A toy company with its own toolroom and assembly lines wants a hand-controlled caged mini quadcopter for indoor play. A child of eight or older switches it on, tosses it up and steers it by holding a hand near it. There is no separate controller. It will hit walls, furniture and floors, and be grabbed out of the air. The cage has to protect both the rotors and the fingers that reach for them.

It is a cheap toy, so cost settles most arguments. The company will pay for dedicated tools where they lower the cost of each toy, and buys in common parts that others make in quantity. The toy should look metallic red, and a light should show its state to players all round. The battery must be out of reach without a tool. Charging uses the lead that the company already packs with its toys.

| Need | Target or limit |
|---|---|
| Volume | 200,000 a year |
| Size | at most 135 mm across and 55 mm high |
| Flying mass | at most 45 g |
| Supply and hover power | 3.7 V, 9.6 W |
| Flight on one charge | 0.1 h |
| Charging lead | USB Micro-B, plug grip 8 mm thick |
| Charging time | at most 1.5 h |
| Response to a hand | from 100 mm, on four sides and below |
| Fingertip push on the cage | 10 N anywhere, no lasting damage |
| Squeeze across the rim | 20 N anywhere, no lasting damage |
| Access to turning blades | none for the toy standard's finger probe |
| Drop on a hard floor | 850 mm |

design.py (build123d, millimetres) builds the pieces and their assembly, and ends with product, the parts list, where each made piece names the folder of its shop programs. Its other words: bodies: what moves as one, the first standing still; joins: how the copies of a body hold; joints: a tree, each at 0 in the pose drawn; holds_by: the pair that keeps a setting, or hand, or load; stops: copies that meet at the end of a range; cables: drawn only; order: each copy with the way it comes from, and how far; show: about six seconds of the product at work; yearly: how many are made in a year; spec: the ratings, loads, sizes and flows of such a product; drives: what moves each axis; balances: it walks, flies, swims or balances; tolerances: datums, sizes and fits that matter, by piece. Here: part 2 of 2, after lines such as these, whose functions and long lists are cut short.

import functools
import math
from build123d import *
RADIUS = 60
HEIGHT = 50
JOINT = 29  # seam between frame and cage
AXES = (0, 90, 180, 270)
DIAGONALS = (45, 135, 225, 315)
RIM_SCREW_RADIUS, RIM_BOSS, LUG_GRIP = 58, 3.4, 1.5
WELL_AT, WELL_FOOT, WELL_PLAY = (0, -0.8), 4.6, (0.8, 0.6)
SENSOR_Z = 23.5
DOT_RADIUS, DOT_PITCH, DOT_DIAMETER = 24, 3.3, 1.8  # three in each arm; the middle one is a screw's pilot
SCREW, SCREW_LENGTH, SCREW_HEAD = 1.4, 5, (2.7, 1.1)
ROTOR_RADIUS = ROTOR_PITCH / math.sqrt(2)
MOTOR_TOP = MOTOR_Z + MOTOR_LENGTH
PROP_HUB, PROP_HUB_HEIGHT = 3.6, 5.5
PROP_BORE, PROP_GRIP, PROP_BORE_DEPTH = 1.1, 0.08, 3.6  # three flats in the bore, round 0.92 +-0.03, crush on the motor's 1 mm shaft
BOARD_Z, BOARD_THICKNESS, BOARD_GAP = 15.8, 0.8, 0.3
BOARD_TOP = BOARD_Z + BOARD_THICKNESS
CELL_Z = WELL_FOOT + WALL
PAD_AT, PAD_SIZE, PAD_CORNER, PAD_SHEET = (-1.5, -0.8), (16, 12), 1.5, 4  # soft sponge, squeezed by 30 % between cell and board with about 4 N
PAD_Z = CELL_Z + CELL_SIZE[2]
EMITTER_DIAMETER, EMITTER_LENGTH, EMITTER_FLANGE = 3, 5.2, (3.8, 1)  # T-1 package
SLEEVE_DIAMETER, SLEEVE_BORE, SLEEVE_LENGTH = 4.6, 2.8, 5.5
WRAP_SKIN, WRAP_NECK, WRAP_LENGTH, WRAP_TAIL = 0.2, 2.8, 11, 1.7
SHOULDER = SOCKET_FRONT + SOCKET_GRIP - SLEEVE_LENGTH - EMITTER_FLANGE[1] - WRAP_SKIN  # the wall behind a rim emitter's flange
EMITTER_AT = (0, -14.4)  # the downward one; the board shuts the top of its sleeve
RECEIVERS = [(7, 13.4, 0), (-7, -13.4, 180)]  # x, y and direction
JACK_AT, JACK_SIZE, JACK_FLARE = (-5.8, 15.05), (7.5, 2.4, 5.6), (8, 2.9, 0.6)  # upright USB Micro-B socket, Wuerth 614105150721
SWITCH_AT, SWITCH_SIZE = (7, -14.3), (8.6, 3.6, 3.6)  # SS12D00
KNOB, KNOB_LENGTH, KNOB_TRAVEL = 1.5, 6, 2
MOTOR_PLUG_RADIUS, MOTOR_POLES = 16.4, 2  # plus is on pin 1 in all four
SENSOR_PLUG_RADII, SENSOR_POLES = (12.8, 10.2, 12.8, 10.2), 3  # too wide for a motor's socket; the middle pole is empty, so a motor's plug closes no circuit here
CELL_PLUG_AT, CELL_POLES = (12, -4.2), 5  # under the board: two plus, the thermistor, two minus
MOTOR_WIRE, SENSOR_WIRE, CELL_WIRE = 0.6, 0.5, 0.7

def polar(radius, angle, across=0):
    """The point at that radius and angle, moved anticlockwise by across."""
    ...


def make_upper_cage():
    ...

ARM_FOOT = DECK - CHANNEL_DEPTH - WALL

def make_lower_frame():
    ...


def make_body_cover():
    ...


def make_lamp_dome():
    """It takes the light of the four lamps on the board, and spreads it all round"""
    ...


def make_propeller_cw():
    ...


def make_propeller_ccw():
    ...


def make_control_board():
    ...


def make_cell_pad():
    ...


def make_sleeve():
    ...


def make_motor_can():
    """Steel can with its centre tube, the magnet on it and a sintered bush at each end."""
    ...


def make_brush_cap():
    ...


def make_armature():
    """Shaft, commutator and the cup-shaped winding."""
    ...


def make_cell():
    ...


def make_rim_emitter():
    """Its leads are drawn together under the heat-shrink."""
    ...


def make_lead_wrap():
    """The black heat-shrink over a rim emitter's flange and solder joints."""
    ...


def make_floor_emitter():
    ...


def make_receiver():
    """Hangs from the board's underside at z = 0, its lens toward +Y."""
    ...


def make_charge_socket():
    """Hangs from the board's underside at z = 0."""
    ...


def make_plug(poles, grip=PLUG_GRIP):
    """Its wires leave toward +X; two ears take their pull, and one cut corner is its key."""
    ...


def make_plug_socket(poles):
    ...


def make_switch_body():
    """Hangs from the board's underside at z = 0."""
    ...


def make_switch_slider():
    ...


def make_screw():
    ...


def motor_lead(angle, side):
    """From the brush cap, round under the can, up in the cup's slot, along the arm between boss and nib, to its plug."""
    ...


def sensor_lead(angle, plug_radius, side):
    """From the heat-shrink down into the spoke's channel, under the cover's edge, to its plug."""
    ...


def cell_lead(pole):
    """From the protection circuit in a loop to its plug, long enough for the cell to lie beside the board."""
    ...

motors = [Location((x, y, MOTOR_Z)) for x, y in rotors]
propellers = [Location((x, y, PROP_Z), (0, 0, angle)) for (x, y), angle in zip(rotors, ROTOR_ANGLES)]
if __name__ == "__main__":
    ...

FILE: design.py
    emitters = [Rot(Z=angle) * Location((SHOULDER + WRAP_SKIN, 0, SENSOR_Z), (0, -90, 0)) for angle in AXES]
    motor_plugs = [Rot(Z=angle) * Pos(MOTOR_PLUG_RADIUS, 0, BOARD_TOP) for angle in DIAGONALS]
    sensor_plugs = [Rot(Z=angle) * Pos(radius, 0, BOARD_TOP) for angle, radius in zip(AXES, SENSOR_PLUG_RADII)]
    cell_plug = Pos(*CELL_PLUG_AT, BOARD_Z) * Rot(Z=90) * Rot(X=180)
    can, brush_cap, armature, sleeve, screw = make_motor_can(), make_brush_cap(), make_armature(), make_sleeve(), make_screw()
    rim_emitter, lead_wrap, receiver = make_rim_emitter(), make_lead_wrap(), make_receiver()
    motor_plug, motor_socket, sensor_plug, sensor_socket = make_plug(MOTOR_POLES), make_plug_socket(MOTOR_POLES), make_plug(SENSOR_POLES), make_plug_socket(SENSOR_POLES)
    assembly = Compound(children=[
        Location() * make_lower_frame(),  # Lower frame-1
        Location() * make_upper_cage(),  # Upper cage-1
        Location() * make_body_cover(),  # Body cover-1
        Location() * make_lamp_dome(),  # Lamp dome-1
        *[place * can for place in motors],  # Motor can
        *[place * brush_cap for place in motors],  # Motor brush cap
        *[place * armature for place in motors],  # Motor armature
        *[place * make_propeller_cw() for place in propellers[0::2]],  # Propeller CW
        *[place * make_propeller_ccw() for place in propellers[1::2]],  # Propeller CCW
        Location((*WELL_AT, CELL_Z)) * make_cell(),  # Battery cell-1
        Location((*PAD_AT, (PAD_Z + BOARD_Z - PAD_SHEET) / 2)) * make_cell_pad(),  # Cell pad-1
        Location((0, 0, BOARD_Z)) * make_control_board(),  # Control board-1
        *[place * motor_socket for place in motor_plugs],  # Lead socket
        *[place * motor_plug for place in motor_plugs],  # Lead plug
        *[place * sensor_socket for place in sensor_plugs],  # Emitter socket
        *[place * sensor_plug for place in sensor_plugs],  # Emitter plug
        cell_plug * make_plug_socket(CELL_POLES),  # Cell socket-1
        cell_plug * make_plug(CELL_POLES),  # Cell plug-1
        Location((*SWITCH_AT, BOARD_Z)) * make_switch_body(),  # Power switch-1
        Location((SWITCH_AT[0] - KNOB_TRAVEL / 2, SWITCH_AT[1], BOARD_Z)) * make_switch_slider(),  # Switch slider-1
        Location((*JACK_AT, BOARD_Z)) * make_charge_socket(),  # Charge socket-1
        *[Location((x, y, BOARD_Z), (0, 0, angle)) * receiver for x, y, angle in RECEIVERS],  # IR receiver
        Location((*EMITTER_AT, BOARD_Z)) * make_floor_emitter(),  # Floor IR emitter-1
        *[place * rim_emitter for place in emitters],  # Rim IR emitter
        *[place * lead_wrap for place in emitters],  # Lead wrap
        *[place * Pos(Z=-EMITTER_FLANGE[1] - SLEEVE_LENGTH) * sleeve for place in emitters],  # Sleeve
        Location((*EMITTER_AT, BOARD_Z - SLEEVE_LENGTH)) * sleeve,  # Sleeve-5
        *[Location((*polar(DOT_RADIUS, angle), ARM_FOOT), (180, 0, 0)) * screw for angle in DIAGONALS],  # Screw
        *[Location((*polar(RIM_SCREW_RADIUS, angle), JOINT - LUG_GRIP), (180, 0, 0)) * screw for angle in DIAGONALS],  # Screw
    ])

RED = "#9c1422 metallic paint"
# The motors come as a matched set, and the colours of their leads tell their hand. The dotted cups take those with white and black leads
MOTOR = "coreless brushed DC motor 0716, 7 x 16 mm, 3.7 V 1.1 A, 63000 rpm, winding 0.63 ohm, 1 mm shaft, from a set of two CW (red and blue leads) and two CCW (white and black)"
MOTOR_LEADS = 2 * (("red", "blue"), ("white", "black"))  # plus and minus of rotors 1 to 4
SWITCH = "slide switch SS12D00 G6, 30 V 0.3 A"
EMITTER = "infrared LED 940 nm, 3 mm, 1.3 V 20 mA"
RIM_EMITTER = EMITTER + ", 200 mA pulsed, pre-wired"
FOUR = range(1, 5)
PROPELLERS = ("Propeller CW-1", "Propeller CCW-1", "Propeller CW-2", "Propeller CCW-2")
ABOVE, BELOW = [0, 0, 1], [0, 0, -1]
spin = lambda turns: {f"rotor {k}": 360 * turns * (-1) ** k for k in FOUR}

product = {
    "name": "Hand-controlled caged mini quadcopter, flying toy",
    "yearly": 200000,
    "balances": True,
    "pieces": {
        "Lower frame": {"folder": "lower_frame", "material": "ABS", "finish": RED},
        "Upper cage": {"folder": "upper_cage", "material": "ABS", "finish": RED},
        "Body cover": {"folder": "body_cover", "material": "ABS", "finish": RED},
        "Lamp dome": {"folder": "lamp_dome", "material": "ABS", "finish": "translucent white plastic"},
        "Propeller CW": {"folder": "propeller_cw", "material": "PP", "finish": "black plastic"},
        "Propeller CCW": {"folder": "propeller_ccw", "material": "PP", "finish": "black plastic"},
        "Control board": {"folder": "control_board", "material": "FR4", "finish": "red plastic"},
        "Cell pad": {"folder": "cell_pad", "material": "foam", "finish": "dark grey foam"},
        "Sleeve": {"folder": "sleeve", "material": "silicone", "finish": "black rubber"},
        "Motor can": {"bought": MOTOR, "material": "steel", "finish": "nickel", "grams": 2.05},
        "Motor brush cap": {"bought": MOTOR, "material": "PA6", "finish": "white plastic", "grams": 0.1},
        "Motor armature": {"bought": MOTOR, "material": "copper", "finish": "copper", "grams": 0.55},
        "Battery cell": {"bought": "lithium polymer battery 752030, 3.7 V 0.3 Ah 25C, with 8 A protection circuit, 10k thermistor and five leads", "finish": "aluminium", "grams": 7.5},
        "Power switch": {"bought": SWITCH, "material": "steel", "finish": "nickel", "grams": 0.2},
        "Switch slider": {"bought": SWITCH, "material": "acetal (POM)", "finish": "black plastic", "grams": 0.04},
        "Charge socket": {"bought": "upright USB Micro-B socket, Wuerth 614105150721, 5 V 1 A", "material": "steel", "finish": "nickel", "grams": 0.25},
        "Lead socket": {"bought": "Molex Pico-EZmate socket 78171-0002, 2 poles, 3 A", "material": "PA6", "finish": "black plastic", "grams": 0.03},
        "Lead plug": {"bought": "Molex Pico-EZmate plug 78172-0002, 2 poles, 3 A, crimped on its leads", "material": "PA6", "finish": "white plastic", "grams": 0.02},
        "Emitter socket": {"bought": "Molex Pico-EZmate socket 78171-0003, 3 poles, 3 A", "material": "PA6", "finish": "black plastic", "grams": 0.04},
        "Emitter plug": {"bought": "Molex Pico-EZmate plug 78172-0003, 3 poles, 3 A, the outer two crimped on its leads", "material": "PA6", "finish": "white plastic", "grams": 0.03},
        "Cell socket": {"bought": "Molex Pico-EZmate socket 78171-0005, 5 poles, 3 A each", "material": "PA6", "finish": "black plastic", "grams": 0.06},
        "Cell plug": {"bought": "Molex Pico-EZmate plug 78172-0005, 5 poles, 3 A each, crimped on its leads", "material": "PA6", "finish": "white plastic", "grams": 0.05},
        "IR receiver": {"bought": "infrared receiver module Everlight IRM-H638T, 38 kHz, 2.7 to 5.5 V", "material": "epoxy", "finish": "black plastic", "grams": 0.1},
        "Floor IR emitter": {"bought": EMITTER + ", flangeless", "material": "epoxy", "finish": "clear", "grams": 0.08},
        "Rim IR emitter": {"bought": RIM_EMITTER, "material": "epoxy", "finish": "clear", "grams": 0.08},
        "Lead wrap": {"bought": RIM_EMITTER, "material": "polyolefin", "finish": "black plastic", "grams": 0.05},
        "Screw": {"bought": f"TAPPING {SCREW}x{SCREW_LENGTH}", "finish": "nickel"},
    },
    "bodies": {
        "frame": ["Lower frame-1"],
        **{f"rotor {k}": [f"Motor armature-{k}", PROPELLERS[k - 1]] for k in FOUR},
        "slider": ["Switch slider-1"],
    },
    "joins": [
        ["Lamp dome-1", "Body cover-1", "glue"],
        *[["Cell pad-1", part, "glue"] for part in ("Battery cell-1", "Control board-1")],  # by the pad's own adhesive
        ["Cell plug-1", "Cell socket-1", "press"],
        *[[f"{kind} plug-{k}", f"{kind} socket-{k}", "press"] for kind in ("Lead", "Emitter") for k in FOUR],
        ["Sleeve-5", "Floor IR emitter-1", "press"],
        *[[f"Motor can-{k}", "Lower frame-1", "press"] for k in FOUR],
        *[[PROPELLERS[k - 1], f"Motor armature-{k}", "press"] for k in FOUR],
        *[[f"Rim IR emitter-{k}", f"Sleeve-{k}", "press"] for k in FOUR],
        *[[f"Sleeve-{k}", "Lower frame-1", "clamp"] for k in FOUR],  # between the cradle's walls, and under the finger of the cage that is screwed down on it
        *[[part, "Control board-1", "solder"] for part in ("Power switch-1", "Charge socket-1", "Cell socket-1", "IR receiver-1", "IR receiver-2", "Floor IR emitter-1")],
        *[[f"{kind} socket-{k}", "Control board-1", "solder"] for kind in ("Lead", "Emitter") for k in FOUR],
    ],
    "joints": [
        *[{"name": f"rotor {k}", "type": "hinge", "on": "frame", "moves": f"rotor {k}", "at": [*polar(ROTOR_RADIUS, DIAGONALS[k - 1]), MOTOR_TOP], "axis": [0, 0, 1]} for k in FOUR],
        {"name": "switch", "type": "slide", "on": "frame", "moves": "slider", "at": [*SWITCH_AT, BOARD_Z - SWITCH_SIZE[2]], "axis": [1, 0, 0], "range": [0, KNOB_TRAVEL], "holds_by": ["Power switch-1", "Switch slider-1"]},
    ],
    "stops": [{"joint": "switch", "at": end, "between": ["Switch slider-1", "Power switch-1"]} for end in (0, KNOB_TRAVEL)],
    # Direct drive, 0.56 mN m per ampere over 0.08 A idle; rated is the torque at the motor's 1.1 A, peak and speed are full throttle with this propeller.
    # Full throttle from a cell at 3.7 V, with 0.13 ohm in cell, plug and shunt: 34,800 rpm, 1.4 A a motor, 60 g of lift with 15 % lost on the cage, 1.5 times the weight.
    # Hover with 39 g: 28,100 rpm, 0.48 mN m and 0.94 A a motor at 68 % duty; 2.6 A from the cell, six minutes.
    "drives": [{"joint": f"rotor {k}", "by": [f"Motor can-{k}", f"Motor armature-{k}"], "rated": 0.00057, "peak": 0.00074, "speed": 209000, "brake": False} for k in FOUR],
    # Rails
    #   BAT  3.7 V, 2.6 A (5.6 A peak): the cell, by two 28 AWG leads and contacts a pole to socket BT1; its thermistor by the fifth lead
    #   VM   3.7 V, 2.6 A: BAT through Q5, which the power switch SW1 turns on; off cuts motors and logic
    #   +2V8 2.8 V, 70 mA: regulator U3 from VM, for controller U1, inertial sensor U2, current amplifier U7, floor emitter, receivers and lamps
    #   VBUS 5 V, 0.3 A: charge socket J1 to charger U4, which watches the thermistor; about an hour a charge
    # Loads and inputs
    #   motors 1 to 4, 0.94 A (1.4 A peak): low-side MOSFETs Q1 to Q4 (5.7 A), 30 AWG pairs through the arms to the two-pole sockets J2 to J5
    #   shunt R28 in the cell's return, read by amplifier U7 (0.25 V an ampere, 1.4 V at the peak) for an input of U1: it holds the draw to 5.6 A, and stops all motors within 0.1 s when a blocked rotor adds 1 A to what the throttle asks
    #   rim emitters 1 to 4, 0.11 A (0.17 A peak) from VM, pulsed in turn for 5 % of the time each: low-side transistors Q6 to Q9 (0.5 A), thin-walled 30 AWG pairs in the spokes' channels to the three-pole sockets J6 to J9
    #   floor emitter D10: soldered to the board, on an output of U1
    #   receivers U5 (+X and +Y) and U6 (-X and -Y), both of which see the floor: soldered to the board, each on an input of U1
    #   no brakes, encoders or fans
    "cables": [
        *[{"d": MOTOR_WIRE, "finish": f"{colour} plastic", "through": motor_lead(angle, side)} for angle, colours in zip(DIAGONALS, MOTOR_LEADS) for side, colour in zip((-1, 1), colours)],
        *[{"d": SENSOR_WIRE, "finish": "black plastic", "through": sensor_lead(angle, radius, side)} for angle, radius in zip(AXES, SENSOR_PLUG_RADII) for side in (-1, 1)],
        *[{"d": CELL_WIRE, "finish": f"{colour} plastic", "through": cell_lead(pole)} for pole, colour in enumerate(("red", "red", "yellow", "black", "black"))],
    ],
    "order": [
        {"put": ["Lower frame-1"]},
        {"group": "electronics", "steps": [
            {"put": ["Control board-1"]},
            {"put": [f"{kind} socket-{k}" for kind in ("Lead", "Emitter") for k in FOUR], "from": ABOVE, "travel": 6},
            {"put": ["Cell socket-1", "IR receiver-1", "IR receiver-2"], "from": BELOW, "travel": 6},
            {"put": ["Power switch-1", "Switch slider-1"], "from": BELOW, "travel": 8},
            {"put": ["Charge socket-1", "Floor IR emitter-1"], "from": BELOW, "travel": 14},
            {"put": ["Sleeve-5"], "from": BELOW, "travel": 12},
            {"put": ["Cell plug-1"], "from": BELOW, "travel": 12},  # with the switch off, and the cell lying beside the board
            {"put": ["Cell pad-1"], "from": BELOW, "travel": 12},
            {"put": ["Battery cell-1"], "from": BELOW, "travel": 12}]},
        {"put": ["@electronics"], "from": ABOVE, "travel": 30},
        *[{"put": [f"Motor can-{k}", f"Motor brush cap-{k}", f"Motor armature-{k}"], "from": ABOVE, "travel": 28} for k in FOUR],  # leads toward the pod, in the cup's slot
        *[step for k, angle in zip(FOUR, AXES) for step in (
            {"group": f"sensor {k}", "steps": [{"put": [f"Rim IR emitter-{k}", f"Lead wrap-{k}"]}, {"put": [f"Sleeve-{k}"], "from": [*polar(1, angle), 0], "travel": 8}]},
            {"put": [f"@sensor {k}"], "from": ABOVE, "travel": 14})],
        {"put": [f"{kind} plug-{k}" for kind in ("Lead", "Emitter") for k in FOUR], "from": ABOVE, "travel": 18},
        {"group": "cover", "steps": [{"put": ["Body cover-1"]}, {"put": ["Lamp dome-1"], "from": BELOW, "travel": 14}]},
        {"put": ["@cover"], "from": ABOVE, "travel": 18},
        {"put": [f"Screw-{k}" for k in FOUR], "from": BELOW, "travel": 24},
        {"put": list(PROPELLERS), "from": ABOVE, "travel": 15},  # dotted blades on the dotted cups, whose ledges back the brush caps
        {"put": ["Upper cage-1"], "from": ABOVE, "travel": 12},
        {"put": [f"Screw-{k + 4}" for k in FOUR], "from": BELOW, "travel": 35},
    ],
    "show": [
        {"move": {"switch": KNOB_TRAVEL}, "seconds": 0.6},
        {"light": True, "seconds": 0.4},
        {"move": spin(2), "seconds": 1.5},
        {"move": spin(14), "seconds": 3.5, "steady": True},
    ],
    # One core pin forms a propeller's bore and its flats.
    "tolerances": {f"Propeller {hand}": {"datums": [[PROP_HUB / 3, 0, 0]], "features": [{"at": [PROP_BORE / 2, 0, PROP_BORE_DEPTH / 2], "size": [-0.03, 0.03]}]} for hand in ("CW", "CCW")},
    "spec": {"size": [2 * RADIUS, 2 * RADIUS, HEIGHT], "grams": 34, "volts": 3.7, "watts": 9.6, "run_hours": 0.1, "use": "toy, indoor", "drop_mm": 850},
}
